Morning. The appliance group we supply wants a twin-tub semi-automatic washing machine from us, to sell under its own name in India. Buyers are families with a small wet bathroom, a tap with a garden hose on it and a drain in the floor. We'd build 200,000 a year. The group reopens the price every year and expects it to fall, so please aim at ₹6,000 ex works in the first year, with room to go lower.

One side washes 9 kg of dry clothes, the other spins 6 kg at 1,400 rpm, and people will run both at once. That has to stay within 600 W on 230 V, 50 Hz, through the usual 6 A three-pin plug (IS 1293). The hose has a 16 mm bore, and the water must go to either side. Lint has to be caught while it washes. A full wash should be gone down the floor drain within 5 minutes, and dirty water must never come up into the clothes on the spin side. If somebody lifts the spin lid at full speed, the basket has to be below 60 rpm within 7 seconds, even in a power cut.

With its hose hung up it has to fit a space 1,000 mm wide and 650 mm deep, and be no taller than 1,100 mm with the lids shut. Keep it under 32 kg dry, because it gets carried upstairs, and let one person shift it empty across a tiled floor. Expect splashes over the controls, standing water underneath and detergent everywhere. How it's made, and by whom, is up to you.

---

**What the machine has to carry**

I allow about 7 litres of water per kilogram of washing. The wash tub then holds 66 litres and 9 kg, or about 750 N on its floor. Six kilograms of washing comes to the spinner soaked, so I take 150 N there. The spin side is the harder one: 0.2 kg out of balance at 130 mm and 1,400 rpm pulls with 0.2 × 0.13 × 147² = 560 N, twice the weight of the empty machine.

**Decisions**

1. **Tubs side by side, drives beneath.** Motors beside the tubs would use up the 1,000 mm of width. Under them, they leave a machine 867 mm wide and 956 mm high. The wash end is half round about the pulsator (the turning dish in the tub floor), and the spin end is square. Up to the top water mark, 395 mm above the floor, the wash bowl holds 0.168 m² × 0.395 m = 66 litres.

2. **A polypropylene shell in three large mouldings.** Painted steel would rust at its cut edges on a wet floor, and it needs pressing, joining and painting. PP stands detergent and comes out of the mould with bosses, ribs and drains in place. At 200,000 a year the moulds pay back, and the price aim settles it.
   - The base's rim stands 262 mm above the floor, and both motors are fitted from above before the walls go on.
   - The cabinet is a plain sleeve.
   - Both bowls are one moulding. Separate bowls would need a second flange and more fixings.

3. **Wash drive: a belt, then a planetary reducer.** A four-pole motor gives 1,350 rpm, and the pulsator should turn at about 120. A belt alone from a 56 mm pulley would need a driven pulley of about 630 mm, wider than the wash bowl. I use 56 to 102 mm on a Z-section belt, then a bought 6:1 reducer: 10.9 to 1 and 124 rpm. Torque is 1.3 N m × 10.9 × 0.86 = 12 N m. What 9 kg of wet washing really asks for must be measured. The motor swings about its front foot, and a jack screw tensions the belt.

4. **A tub floor that stays clear of the pulsator.** The pulsator's pumping ribs run 5 mm above the floor. The floor carries the reducer as well as the water, so 24 radial ribs stand under it. Twenty-two climb the sump wall as gussets, and two end at the drain channel. I estimate that 2.5 mm of the gap is left with a full tub, still to be tested.

5. **A spinner that floats.** Rigid bearings would put the 560 N into the plastic tub. Instead motor, shaft and basket stand together on three sprung, damped legs, and a rubber bellows seals the shaft to the tub floor. At an estimated 24 N/mm a leg, a full basket sinks 150 / 72 = 2 mm. The motor drives directly at 1,400 rpm, which saves a belt. A ring with 0.6 litres of brine counters uneven loads. Run-up takes at least 0.16 kg m² × 147 / 1.1 N m = 21 s.

6. **A brake that needs no power.** Electrical braking fails in a power cut. Here a spring pulls a pad onto an 84 mm drum, and the shut lid holds it off through a cable. The spring's 92 N acts at 92.7 mm from the pivot and the pad at 28.7 mm, so the pad presses with 297 N. At a friction of 0.4 that is 5 N m, and 0.16 × 140 / 5 = 4.5 s to 60 rpm. The pad is on when the lid's edge has risen 42 mm. A switch over the lid's arm cuts the motor, and an inner lid still covers the basket.

7. **Draining by gravity, each bowl by its own way.** A pump costs money and clogs, and the drain is in the floor. The wash side's valve and overflow meet in one manifold, which the hose hangs on. If the spin bowl drained there too, dirty water would rise into it whenever the valve was opened with the hose hung up, as the hose's end is then above the wash water. A non-return flap would also work, but lint would hold it open. So the spin bowl has a straight pipe down through the base, ending 14 mm above the floor. A second hose could be hung up as well, and the bowl's own rinse water would back up into the basket. Under the wash valve, a 19 mm throat takes most of the tub's head and passes about 0.6 l/s, which I judge a small floor drain can take. Emptying takes at most 2 × 66 / 0.6 = 220 s.

8. **Lint and filling.** Ribs under the pulsator pump water up the corner behind a removable panel and through a mesh pocket. The inlet ends in a chamber with two 32 mm spouts, and a slide sends the water to either bowl.

9. **Clockwork instead of a circuit board.** Two timers, a selector and a lid switch do the switching. They tolerate damp and poor mains and serve the price aim. Both motors together draw at least 600 / 230 = 2.6 A, behind a 5 A fuse. The panel is flame-retardant ABS because it carries live switches.

10. **Moving it.** On rollers at all four corners, which have no lock, the machine could creep lengthwise on a smooth floor. So the wash end stands on two rubber feet, and the spin end on two 38 mm acetal rollers and two 110 mm wheels. To move the machine, one person lifts the wash end by a grip in the base, 33 mm deep like the spin end's, and rolls it lengthwise on the wheels.

**Wires, cable and hoses**

- The mains cord enters through a gland in the rear cover and ends in a junction box. Two harnesses climb behind the cover to the panel.
- Each motor has its own earth screw.
- The brake cable runs down the same duct, behind a splash wall.
- The drain hose clips onto the manifold and hangs in jaws on the rear cover.

**How the pieces are made**

- Shells, frames, lids, basket and most drain parts: injection moulded. The bowls have 0.6° of draft and four gates under each floor. The overflow and spin drain pipes are sawn from tube.
- Motor pulley, brake wheel and basket flange: die-cast aluminium, with bores and threads cut afterwards.
- Brake plate and arm: stamped from galvanised strip.
- Basket shaft: turned and ground stainless steel, running in an oil-filled bronze bush.
- Bellows, valve plug, motor pads, dampers and feet: moulded rubber.
- Bought: motors, reducer, belt, timers, switches, capacitor, shaft seal, hose, cord and screws.

**Order of assembly**

1. Snap the rollers and the rubber feet into the base. Fit the legs, the spin motor with its brake, the wash motor and the electrical boxes.
2. Screw on the cabinet and fit the wheels.
3. On the bench, fit seal, reducer, pulley, manifold, spin drain pipe and valve to the tub. Lower it in, with that pipe through its hole in the base, and drive three screws.
4. Fit and tension the belt, then clip on the hose.
5. Lower the basket through its seal and clamp the shaft. Fit the pulsator.
6. Add the spin frame, inner lid, top frame, outer lid and panel.
7. Set the drain strap's length through the wash bowl, then latch in the filter panel.
8. Connect the harnesses, set the brake cable, close the rear cover with four screws and lay on the wash lid.

For service, the rear cover opens onto the belt's jack screw and the mains connections. The filter panel lifts out by hand to clean the drain valve.

**Check against the brief**

The model that follows doesn't have the changes that are called for below. Those to the wash motor and its switching wait for the group's answer.

- 9 kg wash: volume met, 66 litres against 7 × 9 = 63. Torque to be tested.
- 6 kg at 1,400 rpm: by the motor's rating; to be tested loaded. The hoop stress at the holes in the basket's 2.4 mm wall must be worked out first.
- 600 W at 230 V: missed while the spinner runs up. Steady running takes 420 + 180 W by the motors' ratings, with nothing in hand, and is to be tested. In the run-up the spinner's rotor takes 1.1 N m × 157 rad/s = 173 W, which makes 593 W before the windings' losses. Unless the group counts steady running only, the wash motor must pause until the spinner is up to speed, at a higher price. As it starts anew at each reversal, it must also be a weaker one that starts within 420 W, which leaves less torque for 9 kg.
- IS 1293 plug, 16 mm hose, water to either side: met, by a moulded 6 A plug, a 16 mm spigot and the slide over the two spouts.
- Lint: to be tested.
- Drained in 5 minutes: about 3.7 by calculation; to be tested.
- No dirty water in the spin bowl: met at the drains, which share no pipe. A wash tub overfilled with the hose hung up runs off through the hose's end, only 18 mm below the tub's rim. At the 18 l/min that one spout passes, water runs at 0.61 m/s in the overflow pipe's 25 mm bore, and that alone takes 0.61² / (2 × 9.81) = 19 mm. Dirty water could then cross the rim to the spin side, so this case is missed until the jaws hold the hose's end lower; that is to be tested with the tap fully open.
- Below 60 rpm in 7 s: 4.5 s by calculation; to be tested with a wet pad.
- Size: met, at 867 mm wide, under 590 mm deep with the hose and 956 mm high, against 1,000, 650 and 1,100 mm.
- Under 32 kg: estimated at 26 to 28 kg; to be weighed.
- Moved by one person: to be tested. Lifting the wash end takes about half the machine's weight, 140 N.
- Splashes and detergent: to be tested.
- Standing water: the wash motor hangs 45 mm above the floor, and the potted capacitor stands at 23 mm. How deep the water gets is to be asked of the group.
- ₹6,000, and room to go lower: not costed; both need a priced parts list. The moulded shell, gravity drain, direct spin drive and clockwork timers serve it.

Weak spots that stay open:

- There is no lid lock. The lid's weight and a magnet hold an estimated 4.7 N m against up to 3.4 N m from the brake cable with friction. Whether IEC 60335-2-4 lets a spinner of this speed and energy do without a lock must be checked before release; if not, one must be added that holds until the basket is below 60 rpm.
- Only the two rubber feet keep the machine from creeping. Their grip on wet tiles and the lift at the wash end have to be tested.
- Water from the spin bowl runs out under the machine and over the floor to the drain. How far it splashes up through the holes in the base has to be tested.
- The 2.5 mm left under the pulsator is the first thing to measure.

design.py (build123d, millimetres) builds the pieces and their assembly, and ends with product, the parts list, where each made piece names the folder of its shop programs. Part 1 of 4:

FILE: design.py
"""Twin-tub semi-automatic washing machine, 9 kg. x runs from the wash tub to the spin basket, +y is the back."""

import functools
import math

from build123d import *


# ---- Moulding
WALL, THIN_WALL = 3, 2.4
DRAFT, DEEP_DRAFT, POCKET_DRAFT = 1.5, 0.8, 4
RIB_ROOT = 2.4
KNOB_CRUSH = 0.14  # how far crush ribs stand into what they grip, a side
PILOT = {3.5: 2.8, 4.2: 3.4, 4.8: 3.9, 6.3: 5}  # thread-forming screws in plastic
CLEAR = {3.5: 4, 4.2: 4.8, 4.8: 5.4, 6.3: 7}

# ---- Axes
PULSATOR_AT, WASH_MOTOR_AT, SPIN_AT = (-203, 0), (-30, 19), (222, 0)
SEAT_CIRCLE_R, SEAT_ANGLES = 86, (180, -60, 60)
FOOT_X, FOOT_Y, ROLLER_D, ROLLER_W = 295, 148, 38, 17
WHEEL_X, WHEEL_Y, WHEEL_D, WHEEL_W = 355, 208, 110, 24

# ---- Base: hull
NOSE_R, BILGE_R, END_X, END_R = 224.5, 50, 411, 22
BELLY_Z, RIM_Z = 22, 262  # heights
PANEL_RISE = 2.5
SIDE_PANELS = [(-193, -93), (0, 101), (197, 300)]
NOSE_PANELS = [(-25, 25), (47, 70), (-70, -47)]
GRIP_OUTLINE = [(377, 111, 5), (391, 114, 8), (391, 156, 25), (415, 181, 0), (440, 181, 0)]
GRIP_Z = 240
NOSE_GRIP = (-460, -396, -55, 55)
GRIP_ROUND, FOOT_BLEND, FIELD_ROUND = 4, 6, 2
ARCH_R, ARCH_Y = 62, 204
SCALLOPS, SCALLOP_D = [(-243, 218.5), (368, 222)], 20

# ---- Base: sunk field, islands and ribs
FIELD_Z, ISLAND_Z, RIB_Z = 40, 24, 27  # heights
FIELD_Y, FIELD_TIP_R, FIELD_BAY_W, FIELD_BAY_Y = 110.5, 46, 79, -187
FIELD_NOSE = [(-333, 55), (-294, 93.5), (-228, FIELD_Y)]
FIELD_END = [(211, -FIELD_Y), (211, -90), (341, -90), (341, -45), (356, -45), (356, 45), (341, 45), (341, 90), (265, 90), (265, FIELD_Y)]
FIELD_PORCH = (-66, 45, -166, -100)
WASH_RING_R, SPIN_RING_R, MID_RING_R = 44, 42, 56
ISLAND_Y = (18, 65)
NOSE_ISLAND, NOSE_ISLAND_R = (-294, -233), 65
BOX_ISLANDS = [(-196, -130, -65, -18), (-98, -28, -65, -18), (52, 166, -78, -52), (-196, -130, 18, 65), (-97, -4, 18, 65), (208, 268, -61, -21), (208, 268, 21, 61)]
STEP_ISLAND = [(29, 1), (111, 1), (111, 40), (163, 40), (163, 91), (240, 91), (240, 120), (111, 120), (111, 58), (29, 58)]
MIRRORED_RIBS = [((-337, 53), (-290, 26)), ((-260, 108), (-238, 60)), ((-236, 62), (-193, 62)), ((-236, 20), (-193, 20)), ((327, 67), (344, 67))]
RIBS = [((-237, -21), (-237, 21)), ((-192, -21), (-192, 21)), ((-145, -95), (-145, -62)), ((-133, -62), (-95, -62)), ((-79, -113), (-79, -62)),
        ((-67, -113), (-27, -82)), ((41, -96), (51, -113)), ((80, -113), (80, -75)), ((153, -93), (153, -75)), ((163, -57), (211, -57)),
        ((197, -57), (197, 2)), ((197, -57), (165, -27)), ((231, -24), (231, 24)), ((67, -55), (67, 4)), ((41, -18), (41, 4)),
        ((-62, -21), (-62, 21)), ((-37, -21), (-37, 21)), ((-169, 62), (-169, 113)), ((-58, 62), (-58, 113)), ((-7, 33), (32, 33)),
        ((64, 55), (64, 113)), ((187, 33), (187, 55)), ((187, 72), (187, 94)), ((160, 64), (182, 64)), ((194, 57), (211, 57)),
        ((321, 55), (321, 93)), ((300, 50), (312, 50)), ((12, -104), (12, -86))]
RIB_ARCS = [((-146, -142), 48, 30, 150), ((154, -142), 50, 30, 150), ((12, -59), 47, 0, 360), ((-113, 19), 42, 0, 360), ((12, 93), 45, 55, 210),
            ((12, 93), 45, 245, 296), ((134, 0), 59, 170, 250), ((140, 0), 57, 0, 70), ((267, -75), 45, -22, 92), ((267, 75), 45, -92, -28), ((267, -75), 45, 158, 203), ((267, 75), 45, 157, 203)]
DRAIN_HOLE_D, SPRUE_HOLE = 9.5, (40, 13)
BELLY_HOLES = [(-234, -130), (-234, 130), (68, -130), (48, 130), (226, 130), (-332, -87), (-332, 87), (-352, -57), (-352, 57)]
ISLAND_HOLES = [*[(x, s * y) for s in (-1, 1) for x, y in ((-277, 28), (-248, 28), (-248, 50), (-183, 28), (-183, 50), (-165, 28), (226, 41))],
                (-164, -50), (-144, -50), (-144, -28), (-155, 50), *[(-84 + 19.5 * k, -50) for k in range(3)], *[(67 + 28.5 * k, -65) for k in range(4)],
                *[(x, y) for x in (-64, -31) for y in (28, 50)], *[(x, y) for x in (40, 67) for y in (13, 41)], (135, 72)]
FIELD_HOLES = [*[(x, s * y) for s in (-1, 1) for x, y in ((-304, 50), (-261, 83), (-222, 28), (-222, 50), (-205, 28), (-205, 50))],
               *[(-222 + 32.7 * k, -86) for k in range(6)], *[(-222 + 32.7 * k, 86) for k in range(5)], (55, 86), (87, 86),
               *[(x, 0) for x in (-277, -248, -214, -183, 269)], (318, 31), (318, -57)]
WIRE_CLIPS = [(134, 135, BELLY_Z, 0), (207, 135, BELLY_Z, 180), (188, 63.5, FIELD_Z, -90), (320, 48, FIELD_Z, -90)]
CLIP_WINDOW, CLIP_HEIGHT = (11, 16), 12

# ---- Base: wells, seats and feet
WELLS, WELL_D, WELL_TOP_Z = [(-341, 0), (-146, -141), (154, -141)], 56, 255
WASH_SEAT_Z, WASH_SEAT_D = 62, (50, 36)  # height
SPIN_SEAT_Z, SPIN_SEAT_D = 58, (78, 60)  # height
SEAT_WINDOW_R = (7.5, 12)
FOOT_Z, FOOT_D, FOOT_DRAFT, FOOT_HOLE_D, FOOT_HOLE_PITCH = 6, 74, 10, 5, 40
ROLLER_HUB_D, ROLLER_HUB_L, ROLLER_PIN_D, ROLLER_PIN_L = 11, 33, 6, 50  # the pin is ISO 2338
ROLLER_GAP, RUNNING_PLAY, BARB = 2.2, 0.3, 0.35
AXLE_D = 18
AXLE_BRIDGES = [(115, 141), (161, 179)]
CAP_AT, CAP_D, CAP_BARREL_D, CAP_HUB_D, CAP_LEVER, CAP_LEVER_ANGLE = (321, -13), 50, 37, 32, (34, 16), 60
CAP_LUG_ANGLES, CAP_TWIST, CAP_NOTCH_R, CAP_DETENT_R = (-54, -14), 45, 29, 21

# ---- Base: pad, ledge and hose saddle
PAD, PAD_Z, PAD_FRAME_Z = (-201, -22, 113, 212), 20, 13  # heights
PAD_CORNERS = [(-142, 121), (-82, 121), (-82, 193), (-142, 193)]
PAD_DISCS, PAD_DISC_D = [(-125, 141), (-125, 173)], 24
LEDGE_X, LEDGE_FLAT, LEDGE_Y, LEDGE_Z, LIP_Z, WING_ANGLE = (-222, 335), (-181, 249), 252.5, 34, 52, 49  # heights
LEDGE_RIBS = [-162, -121.5, -91, -51, 0, 88.5, 116.5, 156, 184, 224, 247]
TAB_SLOTS, TAB_Y = [(-160, -123.5), (-89, -53), (2, 18), (70, 86.5), (118.5, 154), (186, 222)], (245.5, 249)
HOSE_X, HOSE_Z, HOSE_D, HOSE_CLIP_Y = 44.5, 46, 35, (229, 240)
SADDLE_FLARE, SADDLE_FLATS = [(39, 185), (39, 210), (20, 226)], (14, 28, 191, 200)
CAPACITOR_AT, CAPACITOR_D, CAPACITOR_H = (-52, 172), 45, 95
CAPACITOR_POST, CAPACITOR_EAR_Z = (CAPACITOR_AT[0], CAPACITOR_AT[1] - 33), 42
JUNCTION_AT, JUNCTION_PITCH, JUNCTION_Z, FUSE_POST = (185, 222), 84, 55, (96, 222)
JUNCTION_POSTS = [(JUNCTION_AT[0] + s * JUNCTION_PITCH / 2, JUNCTION_AT[1]) for s in (-1, 1)]

# ---- Wheels
TREAD_W, TREAD_GROOVES, HUB_CAP_R, WHEEL_WEB_Z = 13, 100, 30.5, 15
AXLE_L, AXLE_HEAD_D, AXLE_CLIP_Y, AXLE_FLAT = 100, 26, 113.7, 7.5

# ---- Cabinet and twin tub
TOP_Z, TUB_DRAFT, SILL_W = 825, 0.6, 16
BOWL_R, BOWL_WALL, BOWL_CORNER, BOWL_EDGE = 217, 2.6, 45, 22
WASH_BOWL_END, SPIN_BOWL_X = 26, (46, 403)
WASH_FLOOR_Z, SUMP_Z, SUMP_R, SPIN_FLOOR_Z = 305, 280, 176, 290
DRAIN_Y, VALVE_X, OVERFLOW_X, SPIN_DRAIN_X = 169, -80, -25, 104
CHANNEL_W = 50  # from the sump to the drain valve
SUMP_RIBS, SUMP_RIB_T, GUSSET_R, GUSSET_Z, CHANNEL_RIBS = 24, 2.8, 206, 311, (45, 60)
SPIGOT_D, SPIGOT_Z, OVERFLOW_D, OVERFLOW_WALL, OVERFLOW_SEAT_Z, OVERFLOW_Z = 33, 262, 28, 1.5, 287, 745
FILTER_ANGLE, FILTER_OFFSET, FILTER_SPAN, FILTER_RIBS = 50, 180, (-110, 137), (-71, 83)
GATE_PAIRS, GATE_STUB_D = [(-316, 113, SUMP_Z), (-30, 120, WASH_FLOOR_Z), (144, 165, SPIN_FLOOR_Z), (310, 165, SPIN_FLOOR_Z)], (4.4, 2)
FILTER_H, FILTER_TOE, LATCH_X, LATCH_SLOT, LATCH_TOOTH, LATCH_FACE, FILTER_STOPS = 512.7, (-36, 11), 32, (-18, 78), 2.3, 1.2, (-90, 105)
LINT_POCKET, LINT_DEPTH, LINT_LEG_W, LINT_INLET, MESH_T = (-25, 55, 170, 350), 20, 20, (-5, 35, 290, 325), 0.5
FLAP_LAP, FLAP_T, FLAP_STUDS, FLAP_STUD_D = 6, 1, [(0, 333), (30, 333)], 4.4
COVER_SCREWS = [(x, z) for x in (-195, 313) for z in (330, 730)]

# ---- Rear cover, cord holder and hose
COVER_Y, COVER_WALL, BULGE, BULGE_Y = 246, 2.6, (-180, 298, 105, 790), 268  # heights
VENTS, VENT_W, VENT_H = [(x, z) for x in (-110, 100, 200) for z in range(150, 261, 14)], 60, 5
HOLDER, HOLDER_Y, HOLDER_CHAMFER, HOLDER_DRAFT = (111, 279, 330, 420), 290.5, 28, 16  # heights
GLAND_AT, PLUG_AT, HOSE_JAWS_Z, HOLDER_SCREW_X = (235, 560), (152, 620), 745, 55
PLUG_PINS = [(0, 14.8, 7.06), (-9.5, -7.4, 5.08), (9.5, -7.4, 5.08)]  # IS 1293, 6 A
HOSE_LOOP = [(HOSE_X, 272, HOSE_Z, 50), (27, 317, 74, 55), (11, 329, 170, 200), (-2, 323, 400, 500), (-8, 304, 600, 300), (-8, 286, 690, 200)]  # corners and their radii
HOSE_BEND_R, HOSE_PITCH, HOSE_BORE, HOSE_END_Z = 55, 5.5, 30, 810

# ---- Wash drive
MOTOR_FOOT_T, MOTOR_SHIELD_D, MOTOR_SHAFT_D, MOTOR_FLAT = 2.5, 118, 12, 11
WASH_STACK, SPIN_STACK, SHIELD_H, MOTOR_PAD_H = 42, 30, 30, 6
MOTOR_SLOT, PAD_SQUEEZE, PAD_SLEEVE_D, EARTH_AT, EARTH_BOSS_H = (32, 12), 0.8, 8, (-20, 74), 6
JACK_AT, JACK_Z, JACK_POST_Y, JACK_L = (-123, 13), 7, 8, 40  # the motor swings about its front foot, and takes up 9 mm of belt each way
WASH_MOTOR_Z = WASH_SEAT_Z + MOTOR_PAD_H
FAN_Z, FAN_D, BELT_Z, WASH_SHAFT_TOP = 156, 144, 178, 206
MOTOR_PULLEY_D, DRIVEN_PULLEY_D, BELT_W, BELT_H, BELT_ANGLE = 56, 102, 10, 6, 40  # ISO 4184 section Z, datum diameters; the path of 599.3 stretches the belt by 0.4%
GROOVE_DEPTH, PULLEY_SCREW_Z, PULLEY_HUB, PULLEY_INSERT_AF = 9.5, 19, (-10, 12), 17
REDUCER_RATIO, REDUCER_Z, REDUCER_FLANGE_D, REDUCER_BOLT_D, REDUCER_H, REDUCER_NECK = 6, 262, 167, 140, 63, (50, 25.5)
SPLINE_Z, SPLINE_L, SPLINE_TEETH, SPLINE_D = 290, 24.5, 11, (12, 14.5)
PULSATOR_D, VANES, INSERT_AF, PUMP_RIB_Z = 2 * (SUMP_R - 2), 6, 21, -5

# ---- Spin drive
LEG_SPRING_D, LEG_WIRE, LEG_FITTED, LEG_FREE, CUP_H = 36, 4, 62, 63, 14  # 24 N/mm a leg with its damper: a full basket sinks 2 mm and stays upright
CUP_STEM_R, CUP_BARB, CUP_BARB_Z, CUP_KEY_AT, CUP_KEY_D = 11.3, 1.1, 9.5, (sum(SEAT_WINDOW_R) / 2, 0), 3.6
SPIN_MOTOR_Z = SPIN_SEAT_Z + LEG_FITTED + 2 * WALL
BRAKE_POST_R, BRAKE_POST_ANGLES, BRAKE_SHEET, BRAKE_SWING = 50, (125, 245, 5), 2, 1.3
BRAKE_PLATE_Z = SPIN_MOTOR_Z + MOTOR_FOOT_T + SPIN_STACK + SHIELD_H + 2
BRAKE_ARM_Z, PIVOT_SHOULDER = BRAKE_PLATE_Z + BRAKE_SHEET, 4
BRAKE_TAB_Y, BRAKE_SPRING_X, BRAKE_EYE_X, BRAKE_ANCHOR_Y, BRAKE_ANCHOR_Z, BRAKE_HOOK_Y = 51, 64, 85, 94, 12, -44
BRAKE_EYE_Y, BRAKE_PAD_SIZE = BRAKE_TAB_Y + BRAKE_SHEET, (26, 12)
BRAKE_SPRING_Z, BRAKE_EYE_Z = 11.6, 13.6  # the cable hooks in higher than the spring, so that the two leave the arm flat on its plate
DRUM_D, DRUM_Z, DRUM_H, COUPLING_D, COUPLING_H, COUPLING_SPLIT, COUPLING_SCREWS = 84, 199, 18, 28, 64, 36, (26, 51)
BASKET_SHAFT_D, BUSH_Z, BUSH_L, BUSH_D, BUSH_BORE = 14, 290, 18, 22, 14.06
SHAFT_SEAL_H, SHAFT_RAMP = 7, 2.2  # DIN 3760, 14 x 22 x 7
SEAL_Z, SEAL_HOLE_R, SEAL_BOLT_R, SEAL_SCREWS = 298, 40, 50, 8
SEAL_RING_Z = SEAL_Z + 2.25  # the ring seats on its bosses, and squeezes the bellows' 3 mm rim
FLANGE_Z, FLANGE_H, FLANGE_D, FLANGE_BOLT_R = 320, 22, 124, 50
HUB_T, HUB_PILOT_D, HUB_DOG_D, HUB_RIBS, HUB_RIB_Z, CLAMP_RING_D, CLAMP_RING_T, CLAMP_HOLE_D = 4, 26, 11, 12, -12, (72, 122), 1.5, 5.5
CROSS_PIN_D, CROSS_PIN_L, CROSS_PIN_Z = 4, 24, 6.5  # ISO 8752
BASKET_Z, BASKET_TOP, BASKET_R, BASKET_WALL, BASKET_RIM_R = 325, 742, 138, 2.4, 150
RING_H, RING_WALL, MOUTH_R, BRINE_H, FILL_AT, FILL_D = 40, 2.2, 100, 18, (122, 33), 8
SPIN_CAP_D, SPIN_CAP_T, SPIN_CAP_Z = 260, 1.5, 7

# ---- Drain valve and manifold
MANIFOLD_Z, MANIFOLD_X, MANIFOLD_D, OUTLET_Z = 238, (-104, 78), 40, 186
SPIN_PIPE_D, SPIN_PIPE_WALL, SPIN_PIPE_Z = 37.1, 2, 14  # the spin bowl's own drain, open above the floor
SOCKET_Z, SOCKET_SEAL, SOCKET_SEAL_D, SOCKET_SEAL_H, MANIFOLD_SCREW_Y, HOSE_BEAD = 274, (32, 2.5), 37.2, 3.6, DRAIN_Y - 33, 0.8
VALVE_THROAT_D = 19  # takes three quarters of a full tub's head: 0.6 l/s, for a small floor drain
STRAP_GRIP_Z, STRAP_GRIP_L = 760, 20
VALVE_LIFT, CAGE_Z, CAGE_H, CAGE_EAR, ROD_D, ROD_STEP_Z, PLUG_D, PLUG_H = 13, 316, 34, 31, 8, 47, 39, 9

# ---- Top frame, lids and controls
FRAME_R, FRAME_END, FRAME_BACK, FRAME_KNEE = 240, 424, 262, -240
SKIRT_Z, DECK_Z, LID_Z, LID_TOP = TOP_Z - 7, TOP_Z + 38, TOP_Z + 30, TOP_Z + 42
LID_R, LID_BACK, WASH_LID_END, SPIN_LID_X = 229, 148, 28, (52, 400)
OPENING_R, OPENING_BACK, LID_LEDGE = 200, 126, 12
HINGE_PIN_D, OUTER_HINGE, INNER_HINGE = 7, (138, DECK_Z - 3.7), (114, SKIRT_Z - 3.7)
BRAKE_LUG_X, BRAKE_LUG_EYE = 384, (OUTER_HINGE[0] + 16, OUTER_HINGE[1] + 17)  # pays out the arm's 2.6 mm by 6.5 degrees, with the lid's edge 42 mm up
FERRULE_D, FERRULE_NECK, SHEATH_STOP = 10, 6, (218, TOP_Z + WALL + THIN_WALL + 5.3)
GRIP_Y, GRIP_DEPTH, HOOD_H = -160, 20, 16
INNER_LID_RIBS, OUTER_LID_RIBS, OUTER_LID_WEBS = (90, 107, 124, 141), (32, 95, 158), (-118, 83, 121)
CATCH_AT, MAGNET_D, MAGNET_H, STRIKE_Z = (365, -214), 12, 5, LID_Z - 1.1
TRAY_Z, LID_ARM_X, LID_OPEN = TOP_Z - 19, 320, 98
PANEL_Y, PANEL_Z, PANEL_SLOPE, FASCIA, FASCIA_Z, FASCIA_FALL = 151, 920, 10, (-230, 270, 110, 240), 923, 3
DIAL_D, COLLAR_D, COLLAR_H, WEEP_HOLES = 46, (15, 19), 5, (-160, -60, 130, 162, 194)
KNOB_Y, KNOB_D, KNOB_SHAFT_D, KNOB_FLAT, KNOB_SEAT, TIMER_EAR = 205, 50, 6, 4.5, 13, 24  # the timers' 6 mm D-shafts
WASH_TIMER_X, SELECTOR_X, DRAIN_KNOB_X, SPIN_TIMER_X, BUZZER_X = -194, -123, -52, 228, 162
TIMER_TURN, SELECTOR_TURN, DRAIN_TURN, CRANK_R = 270, 60, 195, 6.5
CRANK_SHAFT_D, CRANK_FLAT, CRANK_SHANK_D, CRANK_PIN_D, STRAP_GUIDE_Z = 9, 7.2, 11, 4, DECK_Z + 36.5
TIMER_Z, PANEL_POST_Z = FASCIA_Z - 17, DECK_Z + 16
PANEL_SCREWS = [(-290, 185), (-88, 230), (118, 205), (378, 205)]
INLET_AT, INLET_D, INLET_TOP, DIVERTER_Y, DIVERTER_TRAVEL = (36, 214), 16, 956, 184, 26  # spigot for a 5/8 inch hose
BASIN, BASIN_WALL, BASIN_Z, BASIN_HOLES, SPOUT_D = (-22, 94, 169, 239), 2.8, DECK_Z + 20, [(-1, 190), (73, 190)], 32  # one spout passes 18 l/min, both 58
HARNESS_SLOT, HARNESS_CURB, DUCT_SLOT = (160, 198, 235, 246), 8, (160, 325, 235, 246)
SPLASH_WALL, BRAKE_CABLE_GAP = (154, 331, 230, 256), (244, 252)


# ---------------------------------------------------------------- Sketches and features that many pieces share
def tan(angle):
    return math.tan(math.radians(angle))


def polar(radius, angle, centre=(0, 0)):
    return centre[0] + radius * math.cos(math.radians(angle)), centre[1] + radius * math.sin(math.radians(angle))


def near(centre, at):
    return centre[0] + at[0], centre[1] + at[1]


def outline(corners, radius=0):
    """A closed outline through corners (u, v) or (u, v, radius)."""
    face = Face(Wire.make_polygon([c[:2] for c in corners]))
    face = face if face.normal_at().Z > 0 else Face(Wire.make_polygon([c[:2] for c in corners[::-1]]))
    for corner in corners:
        if r := corner[2] if len(corner) > 2 else radius:
            face = face.fillet_2d(r, [face.vertices().sort_by_distance(corner[:2])[0]])
    return face


def rectangle(x0, x1, y0, y1, radius=0, grow=0):
    return outline([(x0 - grow, y0 - grow), (x1 + grow, y0 - grow), (x1 + grow, y1 + grow), (x0 - grow, y1 + grow)], radius and max(radius + grow, 0.5))


def disc(d, at=(0, 0)):
    return Face(Wire.make_circle(d / 2, Plane((*at, 0))))


def grown(face, amount):
    return Face(face.outer_wire().offset_2d(amount)) if amount else face


def drafted(face, z0, z1, angle=DRAFT, edge=0):
    """The outline drawn from z0, where it has its true size, to z1, narrowing by the draft. edge rounds the far end."""
    face = face if face.normal_at().Z > 0 else -face
    prism = Solid.extrude_taper(face, (0, 0, abs(z1 - z0)), angle) if angle else Solid.extrude(face, (0, 0, abs(z1 - z0)))
    if edge:
        prism = prism.fillet(edge, prism.faces().sort_by(Axis.Z)[-1].edges())
    return (prism if z1 > z0 else prism.mirror(Plane.XY)).translate((0, 0, z0))


def block(x0, x1, y0, y1, z0, z1):
    return Solid.make_box(x1 - x0, y1 - y0, z1 - z0, Plane((x0, y0, z0)))


def turned(profile, at=(0, 0), start=0, end=360):
    """A profile of (radius, z) or (radius, z, corner radius), revolved about an upright axis."""
    return Solid.revolve(Plane.XZ * outline(profile), end - start, Axis.Z).rotate(Axis.Z, start).translate((*at, 0))


def peg(d, z0, z1, at=(0, 0), angle=0):
    """A round boss or hole, d across at z0, narrowing by the draft toward z1."""
    return turned([(0, z0), (d / 2, z0), (d / 2 - abs(z1 - z0) * tan(angle), z1), (0, z1)], at)


def pilot(screw, mouth_z, end_z, at=(0, 0)):
    """The cored hole that a thread-forming screw cuts its way into."""
    return peg(PILOT[screw] + 0.1, mouth_z, end_z, at, 0.5)


def ring(inner_d, outer_d, z0, z1, at=(0, 0), angle=0, start=0, end=360):
    """A collar that thins by the draft on both sides from z0 toward z1."""
    lean = abs(z1 - z0) * tan(angle)
    return turned([(inner_d / 2, z0), (outer_d / 2, z0), (outer_d / 2 - lean, z1), (inner_d / 2 + lean, z1)], at, start, end)


def rib(a, b, root_z, tip_z, thick=RIB_ROOT, angle=1):
    """A straight drafted rib from a to b."""
    length, way = math.dist(a, b), math.degrees(math.atan2(b[1] - a[1], b[0] - a[0]))
    return drafted(rectangle(0, length, -thick / 2, thick / 2), root_z, tip_z, angle).rotate(Axis.Z, way).translate((*a, 0))


def along_y(face, y0, y1):
    """An outline in (x, z), drawn along y."""
    return Solid.extrude(Plane.XZ * face, (0, y1 - y0, 0)).translate((0, y0, 0))


def along_x(face, x0, x1):
    """An outline in (y, z), drawn along x."""
    return Solid.extrude(Plane.YZ * face, (x1 - x0, 0, 0)).translate((x0, 0, 0))


def lying(solid):
    """Turns a feature that is drawn along z, with outlines in (x, z) and its heights as -y, to face the back."""
    return Plane.XZ * solid


def drafted_y(face, y0, y1, angle=DRAFT, edge=0):
    """An outline in (x, z), drawn from y0 to y1 with draft."""
    return lying(drafted(face, -y0, -y1, angle, edge))


def around(solid, count, first=0):
    return [solid.rotate(Axis.Z, first + 360 * k / count) for k in range(count)]


def flatted(d, across, z0, z1, both=False, angle=0):
    """A shaft or bore with a flat on +x, or on both sides, narrowing by the draft toward z1."""
    reach = across / 2 if both else across - d / 2
    return common(peg(d, z0, z1, angle=angle), drafted(rectangle(-reach if both else -d, reach, -d, d), z0, z1, angle))[0]


def placed(solids, x=0, y=0, turn=0, z=0):
    return [s.rotate(Axis.Z, turn).translate((x, y, z)) for s in solids]


def common(a, b):
    return a.intersect(b).solids()


def cut(*solids):
    add(list(solids), mode=Mode.SUBTRACT)


def join(*solids):
    add(list(solids))


WASH_SEATS = [polar(SEAT_CIRCLE_R, a, WASH_MOTOR_AT) for a in SEAT_ANGLES]
SPIN_SEATS = [polar(SEAT_CIRCLE_R, a, SPIN_AT) for a in SEAT_ANGLES]
FEET = [(sx * FOOT_X, sy * FOOT_Y) for sx in (-1, 1) for sy in (-1, 1)]
RIM_FLARE = (RIM_Z - BELLY_Z - BILGE_R) * tan(DEEP_DRAFT)
VALVE_AT, OVERFLOW_AT, SPIN_DRAIN_AT = (VALVE_X, DRAIN_Y), (OVERFLOW_X, DRAIN_Y), (SPIN_DRAIN_X, DRAIN_Y)
DRAINS = [(VALVE_AT, SUMP_Z), (OVERFLOW_AT, WASH_FLOOR_Z), (SPIN_DRAIN_AT, SPIN_FLOOR_Z)]
MANIFOLD_SCREWS = [((x, MANIFOLD_SCREW_Y), z) for x, z in ((OVERFLOW_X, WASH_FLOOR_Z), (76, SPIN_FLOOR_Z))]
FLANGE_BOLTS = [polar(FLANGE_BOLT_R, 90 * k) for k in range(4)]
CAP_DETENTS = [polar(CAP_DETENT_R, sum(CAP_LUG_ANGLES) / 2 + k) for k in (0, 180)]
GATE_STUBS = [((x, s * y), z - BOWL_WALL) for x, y, z in GATE_PAIRS for s in (-1, 1)]
CAGE_POSTS = [polar(CAGE_EAR, FILTER_ANGLE + s * 90, VALVE_AT) for s in (-1, 1)]
REDUCER_BOLTS = [polar(REDUCER_BOLT_D / 2, 60 * k, PULSATOR_AT) for k in range(6)]
SEAL_BOLTS = [polar(SEAL_BOLT_R, 360 * k / SEAL_SCREWS, SPIN_AT) for k in range(SEAL_SCREWS)]
FRONT_POSTS = [polar(BOWL_R + 4.7, a, PULSATOR_AT) for a in (165, 235)] + [(x, -BOWL_R - 4.7) for x in (-40, 110, 340)]
BACK_POSTS = [(x, BOWL_R + 9) for x in (-160, 130, 350)]
BRAKE_POSTS = [polar(BRAKE_POST_R, a) for a in BRAKE_POST_ANGLES]
HOLDER_SCREWS = [((HOLDER[0] + HOLDER[1]) / 2 + s * HOLDER_SCREW_X, (HOLDER[2] + HOLDER[3]) / 2) for s in (-1, 1)]
TIMER_POSTS = [(x + s * TIMER_EAR, KNOB_Y - s * TIMER_EAR) for x in (WASH_TIMER_X, SELECTOR_X, SPIN_TIMER_X) for s in (-1, 1)]
BUZZER_POST, SWITCH_POSTS, SWITCH_Z = (BUZZER_X, KNOB_Y - 22), [(LID_ARM_X + s * 13, 174) for s in (-1, 1)], OUTER_HINGE[1] + 40


# ---------------------------------------------------------------- Base
def cabinet_plan(radius, end_x, corner=0):
    """The machine's plan: a half round about the pulsator, and a square end."""
    x = PULSATOR_AT[0]
    with BuildSketch() as plan:
        with BuildLine():
            Polyline((x, -radius), (end_x, -radius), (end_x, radius), (x, radius))
            ThreePointArc((x, radius), (x - radius, 0), (x, -radius))
        make_face()
        if corner:
            fillet(plan.vertices().group_by(Axis.X)[-1], corner)
    return plan.face()


def hull(inset, rise=0, lift=0):
    """The plain hull with its rounded bottom edge; rise moves its sides out, lift its bottom up."""
    top = RIM_Z + 4 * inset
    flare = RIM_FLARE + (top - RIM_Z) * tan(DEEP_DRAFT)
    body = drafted(cabinet_plan(NOSE_R + flare + rise - inset, END_X + flare - inset), top, BELLY_Z + inset + lift, DEEP_DRAFT)
    body = body.fillet(BILGE_R - inset, body.faces().sort_by(Axis.Z)[0].edges().sort_by(Axis.X)[:-1])
    return body.fillet(END_R - inset, body.faces().sort_by(Axis.X)[-1].edges().sort_by(Axis.Z)[:-1])


def panel_zones(inset, z0, z1, back=True):
    """Where the wall stands out as raised panels. They widen upward."""
    spread = (z1 - 15) * tan(0.6) - inset
    far = NOSE_R + 40
    zones = [rectangle(a, b, -far, -165, grow=spread) for a, b in SIDE_PANELS]
    zones += [rectangle(a, b, 165, far, grow=spread) for a, b in SIDE_PANELS[1:] if back]
    for a, b in NOSE_PANELS:
        corners = [polar(r, 180 + angle, PULSATOR_AT) for r, angle in ((165, a), (far, a), (far, b), (165, b))]
        zones.append(Face(outline(corners).outer_wire().offset_2d(spread, Kind.INTERSECTION)))
    return [drafted(zone, z1, z0, 0.6) for zone in zones]


@functools.cache
def field_plan():
    (x0, y0), (x1, y1), (x2, y2) = FIELD_NOSE
    with BuildSketch() as plan:
        with BuildLine():
            Polyline((x2, -y2), *FIELD_END, (x2, y2))
            ThreePointArc((x2, y2), (x1, y1), (x0, y0))
            Polyline((x0, y0), (x0 - 8, 40), (x0 - 8, -40), (x0, -y0))
            ThreePointArc((x0, -y0), (x1, -y1), (x2, -y2))
        make_face()
        add([disc(2 * FIELD_TIP_R, WELLS[0]), disc(FIELD_BAY_W - 2, WASH_SEATS[2]), rectangle(*FIELD_PORCH), *[disc(2 * SPIN_RING_R, at) for at in SPIN_SEATS[1:]]])
        for x, _ in WELLS[1:]:
            add(outline([(x - FIELD_BAY_W / 2, -100, 0), (x - FIELD_BAY_W / 2, FIELD_BAY_Y), (x + FIELD_BAY_W / 2, FIELD_BAY_Y), (x + FIELD_BAY_W / 2, -100, 0)],
                        FIELD_BAY_W / 2 - 1))
        fillet(sharp_corners(plan.face()), 4.5)
    return plan.face()


def sharp_corners(face):
    way = lambda edge, v: edge.tangent_at(0 if (edge @ 0 - v.center()).length < 1e-4 else 1)
    meeting = lambda v: [way(e, v) for e in face.edges() if any((p.center() - v.center()).length < 1e-4 for p in e.vertices())]
    return [v for v in face.vertices() if len(m := meeting(v)) == 2 and m[0].cross(m[1]).length > 0.05]


def islands(inset):
    """The perforated pads that hang down into the field, kept clear of the round seats."""
    (x0, x1), (y0, y1) = NOSE_ISLAND, ISLAND_Y
    with BuildSketch() as nose:
        add(rectangle(x0 - 20, x1, y0, y1 + 20))
        add(disc(2 * NOSE_ISLAND_R, (x1, y1 - NOSE_ISLAND_R)), mode=Mode.INTERSECT)
        fillet(nose.vertices(), 4.2)
    plans = [nose.face(), outline(STEP_ISLAND, 4.2), *[rectangle(*box, 4.2) for box in BOX_ISLANDS]]
    pads = [drafted(grown(plan, -inset), FIELD_Z + 4, ISLAND_Z + inset, DRAFT, 0 if inset else 1.8) for plan in plans]
    rooms = [(WASH_RING_R - 2, (WASH_SEATS[0][0] + 3, WASH_SEATS[0][1])), (WASH_RING_R, WASH_SEATS[2]), (MID_RING_R - 2, SPIN_SEATS[0]),
             *[(SPIN_RING_R - 0.5, at) for at in SPIN_SEATS[1:]]]
    rooms = [peg(2 * (r + inset + 0.6), 20, FIELD_Z + 6, at, DRAFT) for r, at in rooms]
    return [s for pad in [pads[0].mirror(Plane.XZ), *pads] for s in pad.cut(*rooms).solids()]


def well(at, inset):
    r, top = WELL_D / 2 + inset, WELL_TOP_Z + inset
    mouth = [(r + 4, FIELD_Z - 6), (r + 4, FIELD_Z + inset), (r, FIELD_Z + inset, 0 if inset else FIELD_ROUND)]
    return turned([(0, FIELD_Z - 6), *mouth, (r - 9, top - 40 + inset / 2), (r - 12, top - 38), (r - 12.5, top - 16), (r - 17, top - 15), (r - 17.5, top), (0, top)], at)


def seat_recess(at, sizes, top_z, inset):
    mouth, floor = (d / 2 + inset for d in sizes)
    top = top_z - WALL + inset
    return turned([(0, FIELD_Z - 2), (mouth, FIELD_Z - 2), (mouth - 0.3, FIELD_Z + 5 + inset), (floor + 1, FIELD_Z + 8 + inset), (floor, top), (0, top)], at)


def roller_pocket(inset):
    """The room for a roller, its hubs and its pin, open downward."""
    z, rooms = ROLLER_D / 2, []
    for d, length in ((ROLLER_D + 2 * ROLLER_GAP, ROLLER_W + 4), (ROLLER_HUB_D + 4, ROLLER_HUB_L + 1), (ROLLER_PIN_D + RUNNING_PLAY, ROLLER_PIN_L + 2)):
        r, half = d / 2 + inset, length / 2 + inset
        top = z + r - (RUNNING_PLAY / 2 if d < ROLLER_HUB_D else 0)
        lean = (top - 2) * tan(1)
        rooms.append(common(along_y(arch(r, top - r, 2), -half - 2, half + 2), drafted(rectangle(-40, 40, -half - lean, half + lean), 2, 60, 1))[0])
    return rooms


def arch(r, centre_z, foot_z, angle=1):
    """An arch in (x, z) whose legs spread by the draft down to foot_z (or up, where that is higher)."""
    s = 1 if foot_z < centre_z else -1
    x, z = r * math.cos(math.radians(angle)), centre_z + s * r * math.sin(math.radians(angle))
    foot = x + abs(z - foot_z) * tan(angle)
    return Face(Wire([Edge.make_three_point_arc((x, z), (0, centre_z + s * r), (-x, z)),
                      *Wire.make_polygon([(-x, z), (-foot, foot_z), (foot, foot_z), (x, z)], close=False).edges()]))


def ledge_form(inset):
    """The shelf at the back, with its sloping wings, its cheeks and the hose saddle. Its room is open behind, above a low lip."""
    top, z, hollow = RIM_Z + 4 * inset, LEDGE_Z + inset, inset == WALL
    flare, shift, run = (top - 110) * tan(0.6), inset * tan(WING_ANGLE / 2), 150
    back = 330 if hollow else LEDGE_Y + (top - LEDGE_Z) * tan(0.6) - inset
    (x0, x1), wing_z = (LEDGE_FLAT[0] + shift, LEDGE_FLAT[1] - shift), z + run * tan(WING_ANGLE)
    section = along_y(outline([(x0, z), (x1, z), (x1 + run, wing_z), (x1 + run, 300), (x0 - run, 300), (x0 - run, wing_z)]), 160, 340)
    if hollow:
        section = section.cut(drafted(rectangle(x0 - 30, x1 + 30, LEDGE_Y - WALL - 0.2, 350), 20, LIP_Z, 0.6))
    saddle = along_y(arch(HOSE_D / 2 + WALL - inset, HOSE_Z, 70), 160, 340).translate((HOSE_X, 0, 0))
    flare_plan = outline([(HOSE_X + s * (x - 0.4 * inset), y - 0.2 * inset) for s in (1, -1) for x, y in SADDLE_FLARE[::s]], 12)
    return common(section.fuse(saddle, drafted(flare_plan, z + 0.5, z - 5.5, 45)),
                  drafted(rectangle(LEDGE_X[0] - flare + inset, LEDGE_X[1] + flare - inset, 170, back), top, 15, 0.6))[0]


def axle_channel(side, inset):
    y0, y1 = sorted((side * (AXLE_BRIDGES[0][0] + WALL - inset), side * 215))
    tunnel = along_y(arch((AXLE_D + RUNNING_PLAY) / 2 + inset, WHEEL_D / 2, 15, 4.5), -220, 220).translate((WHEEL_X, 0, 0))
    return common(tunnel, drafted(rectangle(320, 390, y0, y1), 15, 80, 0.6))[0]


def blended(before, after, tools, radius, where=lambda at: True):
    """Rounds the edges where the tools have met the body."""
    after = after.solid()
    edges = [edge for edge in new_edges(before, *tools, combined=after) if where(edge.center())]
    return after.fillet(radius, edges) if radius > 0.4 else after


@functools.cache
def base_body(inset):
    """The hull with its hand grip in the square end, its feet, its raised panels, the sunk field and the hand grip in its nose."""
    grip = drafted(grown(outline([*GRIP_OUTLINE, *[(x, -y, r) for x, y, r in GRIP_OUTLINE[::-1]]]), inset), 15, GRIP_Z + inset, DEEP_DRAFT)
    feet = [turned([(0, FOOT_Z + inset), (FOOT_D / 2 - 0.85 * inset, FOOT_Z + inset, 0 if inset else 2.5), (FOOT_D / 2 - inset + 60 * tan(FOOT_DRAFT), FOOT_Z + 60),
                    (0, FOOT_Z + 60)], at) for at in FEET]
    nose_grip = drafted(rectangle(*NOSE_GRIP, 12, inset), 15, GRIP_Z + inset, DEEP_DRAFT)
    raised, field = hull(inset, PANEL_RISE, 0.5), sunk_field(inset)
    body = hull(inset)
    body = blended(body, body.cut(grip), [grip], GRIP_ROUND - inset, lambda at: at.Z < GRIP_Z - 1)
    body = blended(body, body.fuse(*feet), feet, FOOT_BLEND + inset)
    body = body.fuse(*[s for zone in panel_zones(inset, 15, RIM_Z + 20) for s in common(raised, zone)]).solid()
    body = blended(body, body.cut(field), [field], 0 if inset else FIELD_ROUND)
    return body.cut(nose_grip).solid()


def sunk_field(inset):
    return drafted(grown(field_plan(), inset + 1), FOOT_Z - 1, FIELD_Z + inset, POCKET_DRAFT)


@functools.cache
def base_form(inset):
    """The base as a solid body: its outside at inset 0, the room in it at inset WALL."""
    with BuildPart() as form:
        add(base_body(inset))
        join(ledge_form(inset), *drafted(rectangle(*PAD, 4.5, 1 - inset), 70, PAD_Z + inset, 1).cut(sunk_field(inset)).solids(), *islands(inset),
             *[peg(PAD_DISC_D - 2 * inset, PAD_Z + 4, PAD_FRAME_Z + inset, at, 3) for at in PAD_DISCS],
             *[s for at in PAD_CORNERS for s in placed([drafted(rectangle(-6, 6, -6, 6, 1.2, -inset), PAD_Z + 4, PAD_FRAME_Z - 0.5 + inset)], *at, 45)])
        # Wheel arches, screw scallops and axle channels; wells, seats and the rollers' pockets
        bay = along_y(arch(ARCH_R + inset, WHEEL_D / 2, 10), -245, 245).translate((WHEEL_X, 0, 0)).fuse(block(WHEEL_X, 440, -245, 245, 10, WHEEL_D / 2 + ARCH_R + inset))
        cut(*[s for y0, y1 in ((ARCH_Y - inset, 240), (-240, inset - ARCH_Y)) for s in common(bay, drafted(rectangle(250, 450, y0, y1), 5, 130, 1))])
        cut(*[peg(SCALLOP_D + 2 * inset, 30, RIM_Z - WALL + inset, at, 0.6) for at in SCALLOPS], *[axle_channel(side, inset) for side in (-1, 1)])
        cut(*[well(at, inset) for at in WELLS], *[seat_recess(at, WASH_SEAT_D, WASH_SEAT_Z, inset) for at in WASH_SEATS],
            *[seat_recess(at, SPIN_SEAT_D, SPIN_SEAT_Z, inset) for at in SPIN_SEATS], *[s for at in FEET for s in placed(roller_pocket(inset), *at)])
    return form.part.solid()


def hooks():
    """Wire clips and hose hooks: each a finger, and the window under it that moulds its underside."""
    def hook(wide, long, reach, floor, under):
        finger = drafted(rectangle(1 - wide / 2, wide / 2 - 1, -long / 2 - RIB_ROOT - 0.4, reach), floor + 2, under + RIB_ROOT, 1)
        return finger, drafted(rectangle(-wide / 2, wide / 2, -long / 2, long / 2), floor - 15, under, 0.6)
    clips = [placed(hook(*CLIP_WINDOW, 4.5, z, z + CLIP_HEIGHT), x, y, turn) for x, y, z, turn in WIRE_CLIPS]
    y0, y1 = HOSE_CLIP_Y
    return clips + [placed(hook(y1 - y0, 18, 6, LEDGE_Z, HOSE_Z + 13), HOSE_X + s * 19, (y0 + y1) / 2, s * 90) for s in (-1, 1)]


def axle_spans():
    return [drafted(rectangle(WHEEL_X - 12, WHEEL_X + 12, *sorted((s * y0, s * y1))), 70, 40, 1) for s in (-1, 1)
            for y0, y1 in ((AXLE_BRIDGES[0][0] - 8, AXLE_BRIDGES[0][1]), AXLE_BRIDGES[1])]


def top_windows():
    """Openings from above: over the axle bridges, and over the barbs that keep the rollers in."""
    groove = along_y(arch((AXLE_D + RUNNING_PLAY) / 2, WHEEL_D / 2, 75), -220, 220).translate((WHEEL_X, 0, 0))
    over_barb = [drafted(rectangle(-3.7, 3.7, *sorted((s * 16, s * 22.5))), 34, ROLLER_D / 2 - 2.2, 1) for s in (-1, 1)]
    groove = groove.cut(block(340, 370, -AXLE_BRIDGES[0][1] - 2, AXLE_BRIDGES[0][1] + 2, 0, WHEEL_D / 2 - AXLE_FLAT - RUNNING_PLAY / 2))  # the inner bridges key the axles
    return [common(groove, span)[0] for span in axle_spans()] + [s for at in FEET for s in placed(over_barb, *at)]


def make_base():
    field_top, axle_bed = FIELD_Z + WALL, WHEEL_D / 2 - AXLE_D / 2 - WALL
    with BuildPart() as base:
        add(base_form(0))
        # Ribs of the field and of the ledge
        pairs = RIBS + [((ax, s * ay), (bx, s * by)) for (ax, ay), (bx, by) in MIRRORED_RIBS for s in (-1, 1)]
        join(*[rib(a, b, FIELD_Z + 1, RIB_Z) for a, b in pairs],
             *[rib((x, 167), (x, LEDGE_Y - 1.4), LEDGE_Z + 1, BELLY_Z - 0.4) for x in LEDGE_RIBS],
             *[rib((a, LEDGE_Y - 1.8), (b, LEDGE_Y - 1.8), LEDGE_Z + 1, BELLY_Z + 2) for a, b in ((LEDGE_FLAT[0] + 1, HOSE_X - 14), (HOSE_X + 14, LEDGE_FLAT[1] - 0.3))])
        join(*[ring(2 * r - RIB_ROOT, 2 * r + RIB_ROOT, FIELD_Z + 1, RIB_Z + 0.6, at, 1, a, b) for at, r, a, b in RIB_ARCS],
             *[s for x, y, z, turn in WIRE_CLIPS for s in placed([drafted(rectangle(-7.6, 7.6, -10.1, 10.1), z + 1, min(z - 2, RIB_Z + 5), 1)], x, y, turn)])
        # Flats beside the hose saddle, rims of the hose hooks' windows, and the rib frame on the pad
        x0, x1, y0, y1 = SADDLE_FLATS
        join(*[drafted(rectangle(*sorted((HOSE_X + s * x0, HOSE_X + s * x1)), y0, y1), LEDGE_Z, BELLY_Z + 3) for s in (-1, 1)])
        join(*[drafted(rectangle(HOSE_X + s * 19 - 9, HOSE_X + s * 19 + 9, *HOSE_CLIP_Y, 0, 1.7), LEDGE_Z + 1, LEDGE_Z - 6, 1) for s in (-1, 1)],
             *[rib(a, b, PAD_Z + 1, PAD_FRAME_Z) for a, b in zip(PAD_CORNERS, PAD_CORNERS[1:] + PAD_CORNERS[:1])])
        # Bosses and cross ribs under the motor seats
        for seats, top, mouth, collar, boss_z in ((WASH_SEATS, WASH_SEAT_Z - 2, WASH_SEAT_D[1], 22, FIELD_Z + 3),
                                                  (SPIN_SEATS, SPIN_SEAT_Z - 2, SPIN_SEAT_D[1], 28, FIELD_Z + 2)):
            start = 3.5 if seats is WASH_SEATS else collar / 2
            webs = [rib(polar(start, 90 * k), polar(mouth / 2 + 1.5, 90 * k), top, top - 8, 2) for k in range(4)]
            join(*[s for at in seats for s in placed([*webs, ring(collar - 2, collar + 2, top, top - 5, angle=1), peg(9.6, top, boss_z, angle=1)], *at)])
        cut(base_form(WALL))
        # Bridges under the wheel axles, barbs under the roller pins, hooks
        bed = outline([(WHEEL_X + sx * x, z) for sx in (1, -1) for x, z in ((4.5, axle_bed + 0.4), (11.3, axle_bed + 7), (11.3, WHEEL_D / 2 + 5))[::sx]])
        beds = [common(span, along_y(bed, *sorted((s * 116.5, s * 200))))[0] for span, s in zip(axle_spans(), (-1, -1, 1, 1))]
        under = [(WHEEL_X, s * (y0 + y1 + 2) / 2) for s in (-1, 1) for y0, y1 in AXLE_BRIDGES]
        z, gap = ROLLER_D / 2 - 2.2, ROLLER_PIN_D / 2 - BARB
        barbs = [along_y(outline([(sx * gap, z), (sx * gap, z - 0.8), (sx * 3.6, z - 4.5), (sx * 3.6, z)]), *sorted((sy * 17.6, sy * 22))) for sx in (-1, 1)
                 for sy in (-1, 1)]
        join(*beds, *[rib((x - 11.5, y), (x + 11.5, y), axle_bed + 7, axle_bed - 4, 2) for x, y in under],
             *[peg(10.6, axle_bed + 2.5, axle_bed - 4.5, at, 1) for at in under],
             *placed([peg(2.2, field_top - 0.2, field_top + 0.5, at, 30) for at in CAP_DETENTS], *CAP_AT), *[s for at in FEET for s in placed(barbs, *at)],
             *[finger for finger, _ in hooks()])
        # Capacitor holder and junction box posts
        join(ring(CAPACITOR_D + 0.4, CAPACITOR_D + 5.6, PAD_Z + 2, CAPACITOR_EAR_Z - 2, CAPACITOR_AT, 0.6), peg(8.4, PAD_Z + 2, CAPACITOR_EAR_Z, CAPACITOR_POST, 0.6),
             *[peg(9, LEDGE_Z + 2, JUNCTION_Z, at, 1) for at in JUNCTION_POSTS + [FUSE_POST]])
        # The post that the wash motor's jack screw bears on
        x, top = WASH_MOTOR_AT[0] + JACK_AT[0], WASH_MOTOR_Z + JACK_Z + 6
        face = JACK_POST_Y + (top - 6 - field_top + 1) * tan(0.6)
        join(drafted(rectangle(x - 8, x + 8, face - 3.6, face), field_top - 1, top, 0.6),
             *[rib((x + s * 5.5, -16), (x + s * 5.5, face - 1), field_top - 1, top - 1, WALL, 0.6) for s in (-1, 1)])
        cut(*[window for _, window in hooks()], *top_windows(), *[peg(6, axle_bed + 5, axle_bed - 2.3, at, 1) for at in under])
        # Drain holes, screw holes, windows and slots
        cut(*[peg(DRAIN_HOLE_D, 15, ISLAND_Z + 8, at) for at in BELLY_HOLES + ISLAND_HOLES], *[peg(DRAIN_HOLE_D, FIELD_Z - 1, field_top + 1, at) for at in FIELD_HOLES],
            peg(SPIN_PIPE_D + 8, 15, LEDGE_Z, SPIN_DRAIN_AT),
            *[peg(FOOT_HOLE_D, 0, FOOT_Z + WALL + 0.5, (x + sx * FOOT_HOLE_PITCH / 2, y + sy * FOOT_HOLE_PITCH / 2)) for x, y in FEET for sx in (-1, 1)
              for sy in (-1, 1)],
            *[peg(PILOT[4.8], FIELD_Z, 70, at) for at in WASH_SEATS + SPIN_SEATS], *[peg(CLEAR[4.8], WELL_TOP_Z - 1, RIM_Z, at) for at in WELLS],
            *[peg(CLEAR[4.8], RIM_Z - 5, RIM_Z + 1, at) for at in SCALLOPS], pilot(4.2, CAPACITOR_EAR_Z, PAD_Z + WALL + 1, CAPACITOR_POST),
            *[pilot(4.2, JUNCTION_Z, LEDGE_Z + WALL, at) for at in JUNCTION_POSTS + [FUSE_POST]],
            *[ring(2 * SEAT_WINDOW_R[0], 2 * SEAT_WINDOW_R[1], SPIN_SEAT_Z - 4, SPIN_SEAT_Z + 1, at, 0, 90 * k - 32, 90 * k + 32) for at in SPIN_SEATS for k in range(4)],
            *[block(a, b, *TAB_Y, LEDGE_Z - 0.5, LEDGE_Z + WALL + 0.5) for a, b in TAB_SLOTS])
        a, b = (angle - CAP_TWIST for angle in CAP_LUG_ANGLES)
        cut(peg(CAP_BARREL_D + 0.6, FIELD_Z - 1, field_top + 1, CAP_AT),
            *[ring(20, 2 * CAP_NOTCH_R, FIELD_Z - 1, field_top + 1, CAP_AT, 0, a - 3 + k, b + 3 + k) for k in (0, 180)])
    return base.part


# ---------------------------------------------------------------- Rollers, wheels and the lever cap
def make_roller():
    r, half, hub, bore = ROLLER_D / 2, ROLLER_W / 2, ROLLER_HUB_D / 2, (ROLLER_PIN_D + RUNNING_PLAY) / 2
    upper = [(r, 0), (r - 0.5, half, 1.2), (r - 3, half), (r - 3.2, 1.5, 0.8), (hub + 0.2, 1.5, 0.8), (hub - 0.1, ROLLER_HUB_L / 2, 0.8), (bore + 0.5, ROLLER_HUB_L / 2),
             (bore + 0.1, ROLLER_HUB_L / 2 - 0.6), (bore - 0.05, 0)]
    with BuildPart() as roller:
        with BuildSketch(Plane.XZ):
            add(outline(upper + [(p[0], -p[1], *p[2:]) for p in upper[-2:0:-1]]))
        revolve(axis=Axis.Z)
    return roller.part

def make_rubber_foot():
    """It bears on the underside of the base's foot, between the drain holes, and its stem hangs on a roller pin. z = 0 is the floor."""
    with BuildPart() as foot:
        add(drafted(rectangle(-33, 33, -16, 16, 8), FOOT_Z, 0, 3))
        join(drafted(rectangle(-15, 15, -9.5, 9.5, 3), FOOT_Z - 1, 28, 1))
        cut(along_y(disc(ROLLER_PIN_D - 0.4, (0, ROLLER_D / 2)), -10, 10))
    return foot.part


def make_wheel():
    """Its axis is z, outward from its inner face."""
    r, w, bore, seat = WHEEL_D / 2, 2.6, (AXLE_D + RUNNING_PLAY) / 2, HUB_CAP_R + 0.2
    groove = Solid.extrude(outline([(r - 0.7, 0), (r + 0.4, -1), (r + 0.4, 1)]), (-TREAD_W * tan(0.7), 0, TREAD_W))
    with BuildPart() as wheel:
        with BuildSketch(Plane.XZ):
            add(outline([(r, 0), (r - 0.16, TREAD_W), (r - 1.5, TREAD_W), (r - 3, WHEEL_W - 2, 8), (seat + 0.1, WHEEL_W), (seat, 20.5), (seat - 0.8, 19.3),
                         (seat - 0.8, 18),
                         (seat - 0.1, 17.95), (seat - 0.2, WHEEL_WEB_Z), (bore + 0.2, WHEEL_WEB_Z), (bore, -1.8), (bore + 0.5, -2.4), (bore + w, -2.4),
                         (bore + w + 0.3, WHEEL_WEB_Z - w),
                         (seat + w - 0.3, WHEEL_WEB_Z - w), (seat + w, WHEEL_W - w - 0.2), (r - 3 - w, WHEEL_W - 2 - w, 5), (r - 1.3 - w, TREAD_W - 1.5),
                         (r - w - 0.5, 0)]))
        revolve(axis=Axis.Z)
        within = turned([(bore + 1.5, 0), (r - 1.5, 0), (r - 2.6, TREAD_W), (r - 4.3, WHEEL_W - 3.3, 6.5), (seat + 1.3, WHEEL_W - 1.4), (seat + 1.3, WHEEL_WEB_Z - 1.3),
                         (bore + 1.5, WHEEL_WEB_Z - 1.3)])
        join(*around(common(within, rib((bore, 0), (r, 0), WHEEL_W, 1, 2.1))[0], 8))
        cut(*around(groove, TREAD_GROOVES, 180 / TREAD_GROOVES))
    return wheel.part


def make_hub_cap():
    r, z = HUB_CAP_R, WHEEL_WEB_Z
    with BuildPart() as cap:
        with BuildSketch(Plane.XZ):
            add(outline([(0, WHEEL_W + 0.8), (r, WHEEL_W), (r, WHEEL_W - 2), (r - 0.7, WHEEL_W - 2), (r - 0.78, 17.85), (r - 0.1, 17.8), (r - 0.1, 16.8), (r - 1, z),
                         (r - 2.3, z), (r - 2.6, WHEEL_W - 2), (0, WHEEL_W - 1.3)]))
        revolve(axis=Axis.Z)
    return cap.part


def axle_bores(past=0.5):
    spread = 2 * past * tan(0.55)
    return [peg(AXLE_D - 5 + spread, WHEEL_WEB_Z + 3 + past, 12 - AXLE_L, angle=0.55), peg(8.5 + spread, -AXLE_L - past, 9 - AXLE_L, angle=0.55)]


def make_wheel_axle():
    """A fluted pin along z; z = 0 is the wheel's inner face."""
    r, top, clip = AXLE_D / 2, WHEEL_WEB_Z + 0.3, AXLE_CLIP_Y - WHEEL_Y
    with BuildPart() as axle:
        with BuildSketch(Plane.XZ):
            add(outline([(0, -AXLE_L), (r - 2, 0.12 - AXLE_L), (r - 1, 1.2 - AXLE_L), (r - 1, clip - 0.05), (6, clip), (6, clip + 1.35), (r - 0.5, clip + 1.4),
                         (r, clip + 2), (r, top),
                         (AXLE_HEAD_D / 2, top + 0.06), (AXLE_HEAD_D / 2, top + 2.6), (0, top + 2.8)]))
        revolve(axis=Axis.Z)
        cut(*axle_bores(), block(-r, r, -r, -AXLE_FLAT, -AXLE_L, AXLE_BRIDGES[0][1] + 3 - WHEEL_Y),
            *[drafted_y(rectangle(x - 1.1, x + 1.1, AXLE_BRIDGES[0][1] + 6 - WHEEL_Y, -6), s * (r + 1), s * (r - 1.5), 5) for x in (-3, 3) for s in (-1, 1)])
    return axle.part


def lever_plan(inset):
    length, wide = CAP_LEVER
    with BuildSketch() as plan:
        Circle(CAP_HUB_D / 2 - inset)
        with Locations(Rot(0, 0, CAP_LEVER_ANGLE) * Pos(length / 2, 0)):
            SlotCenterToCenter(length, wide - 2 * inset)
    return plan.face()


def lug_windows():
    return [ring(CAP_BARREL_D - 0.3, CAP_BARREL_D + 9.2, -4, WALL, angle=1, start=CAP_LUG_ANGLES[0] + k - 2, end=CAP_LUG_ANGLES[1] + k + 2) for k in (0, 180)]


def make_lever_cap():
    """A twist-lock cap; z = 0 bears on the underside of the base."""
    deep = FIELD_Z - ISLAND_Z + 1
    with BuildPart() as cap:
        add(peg(CAP_D, 0, -THIN_WALL))
        join(drafted(lever_plan(0), 0, -deep, DRAFT), ring(CAP_BARREL_D - 4.4, CAP_BARREL_D, 0, WALL + 2.4, angle=0.6),
             *[ring(CAP_BARREL_D - 2, CAP_BARREL_D + 8, WALL, WALL + 2.4, start=CAP_LUG_ANGLES[0] + k, end=CAP_LUG_ANGLES[1] + k) for k in (0, 180)])
        cut(drafted(lever_plan(THIN_WALL - 0.2), 7, THIN_WALL - deep, DRAFT), *lug_windows(), *[peg(2, WALL, WALL + 1, at, 30) for at in CAP_DETENTS])
    return cap.part


# ---------------------------------------------------------------- Cabinet and twin tub
def cabinet_y(z):
    return NOSE_R + RIM_FLARE + (z - RIM_Z) * tan(TUB_DRAFT)


@functools.cache
def cabinet_form(inset):
    """The cabinet as a solid body. The base's raised panels run on up its front and nose."""
    top, bottom = TOP_Z + 4 * inset, RIM_Z + inset
    r = cabinet_y(top) - inset
    sleeve = lambda rise: drafted(cabinet_plan(r + rise, END_X + r - NOSE_R, END_R + r - NOSE_R - RIM_FLARE), top, bottom, TUB_DRAFT)
    raised = sleeve(PANEL_RISE)
    return sleeve(0).fuse(*[s for zone in panel_zones(inset, RIM_Z - 5, TOP_Z + 20, back=False) for s in common(raised, zone)]).solid()


def cabinet_lugs():
    """Where the lugs stand that locate the cabinet in the base's rim, and which way each lies."""
    r, x = cabinet_y(RIM_Z) - WALL - 1.5, END_X + RIM_FLARE - WALL - 1.5
    return [*[((x0, s * r), 0) for x0 in (-46, 180) for s in (-1, 1)], *[((x, s * 130), 90) for s in (-1, 1)],
            *[(polar(r - 0.3, a, PULSATOR_AT), a + 90) for a in (144, 216)]]


def make_cabinet():
    r = cabinet_y(RIM_Z)
    lugs = [(polar(-12, way, at), polar(12, way, at)) for at, way in cabinet_lugs()]
    with BuildPart() as cabinet:
        add(cabinet_form(0))
        join(*[lying(peg(10, -cabinet_y(z) + 1, -COVER_Y, (x, z), 1)) for x, z in COVER_SCREWS], *[rib(a, b, RIM_Z + 1, RIM_Z - 8, RIB_ROOT) for a, b in lugs])
        cut(cabinet_form(THIN_WALL), drafted(cabinet_plan(r - SILL_W, END_X - SILL_W, END_R), RIM_Z - 1, RIM_Z + 4, 0))
        join(*[peg(9.4, RIM_Z + 1, RIM_Z + 18, at, 0.6) for at in SCALLOPS])
        cut(*[pilot(4.8, RIM_Z, RIM_Z + 19, at) for at in SCALLOPS], *[lying(pilot(4.2, -COVER_Y, -cabinet_y(z) - 0.2, (x, z))) for x, z in COVER_SCREWS])
    return cabinet.part


def bowls(out):
    """The wash and the spin bowl as solids: their insides at out = 0, their outsides at out = BOWL_WALL. A channel drains the pulsator's sump to the valve."""
    top = TOP_Z + WALL + 4 - 2 * out
    grow = out + (top - TOP_Z) * tan(TUB_DRAFT)
    wash = drafted(cabinet_plan(BOWL_R + grow, WASH_BOWL_END + grow, BOWL_CORNER + grow), top, WASH_FLOOR_Z - out, TUB_DRAFT, BOWL_EDGE + out)
    sump = peg(2 * (SUMP_R + out), WASH_FLOOR_Z + 1, SUMP_Z - out, PULSATOR_AT, 3)
    sump = sump.fillet(6 + out, sump.faces().sort_by(Axis.Z)[0].edges())
    reach, half = math.dist(PULSATOR_AT, VALVE_AT), CHANNEL_W / 2 + out
    channel = drafted(rectangle(SUMP_R - 50, reach + half, -half, half, half - 0.5), WASH_FLOOR_Z + 3, SUMP_Z - out, 3, 3 + out)
    way = math.degrees(math.atan2(VALVE_AT[1] - PULSATOR_AT[1], VALVE_AT[0] - PULSATOR_AT[0]))
    return [wash.fuse(sump, *placed([channel], *PULSATOR_AT, way)),
            drafted(rectangle(*SPIN_BOWL_X, -BOWL_R, BOWL_R, BOWL_CORNER, grow), top, SPIN_FLOOR_Z - out, TUB_DRAFT, BOWL_EDGE + out)]


def on_filter_line(solids):
    """From the overflow filter's axes (x along it, +y behind it) to the machine's."""
    return placed(solids, *polar(FILTER_OFFSET, FILTER_ANGLE, PULSATOR_AT), FILTER_ANGLE - 90)
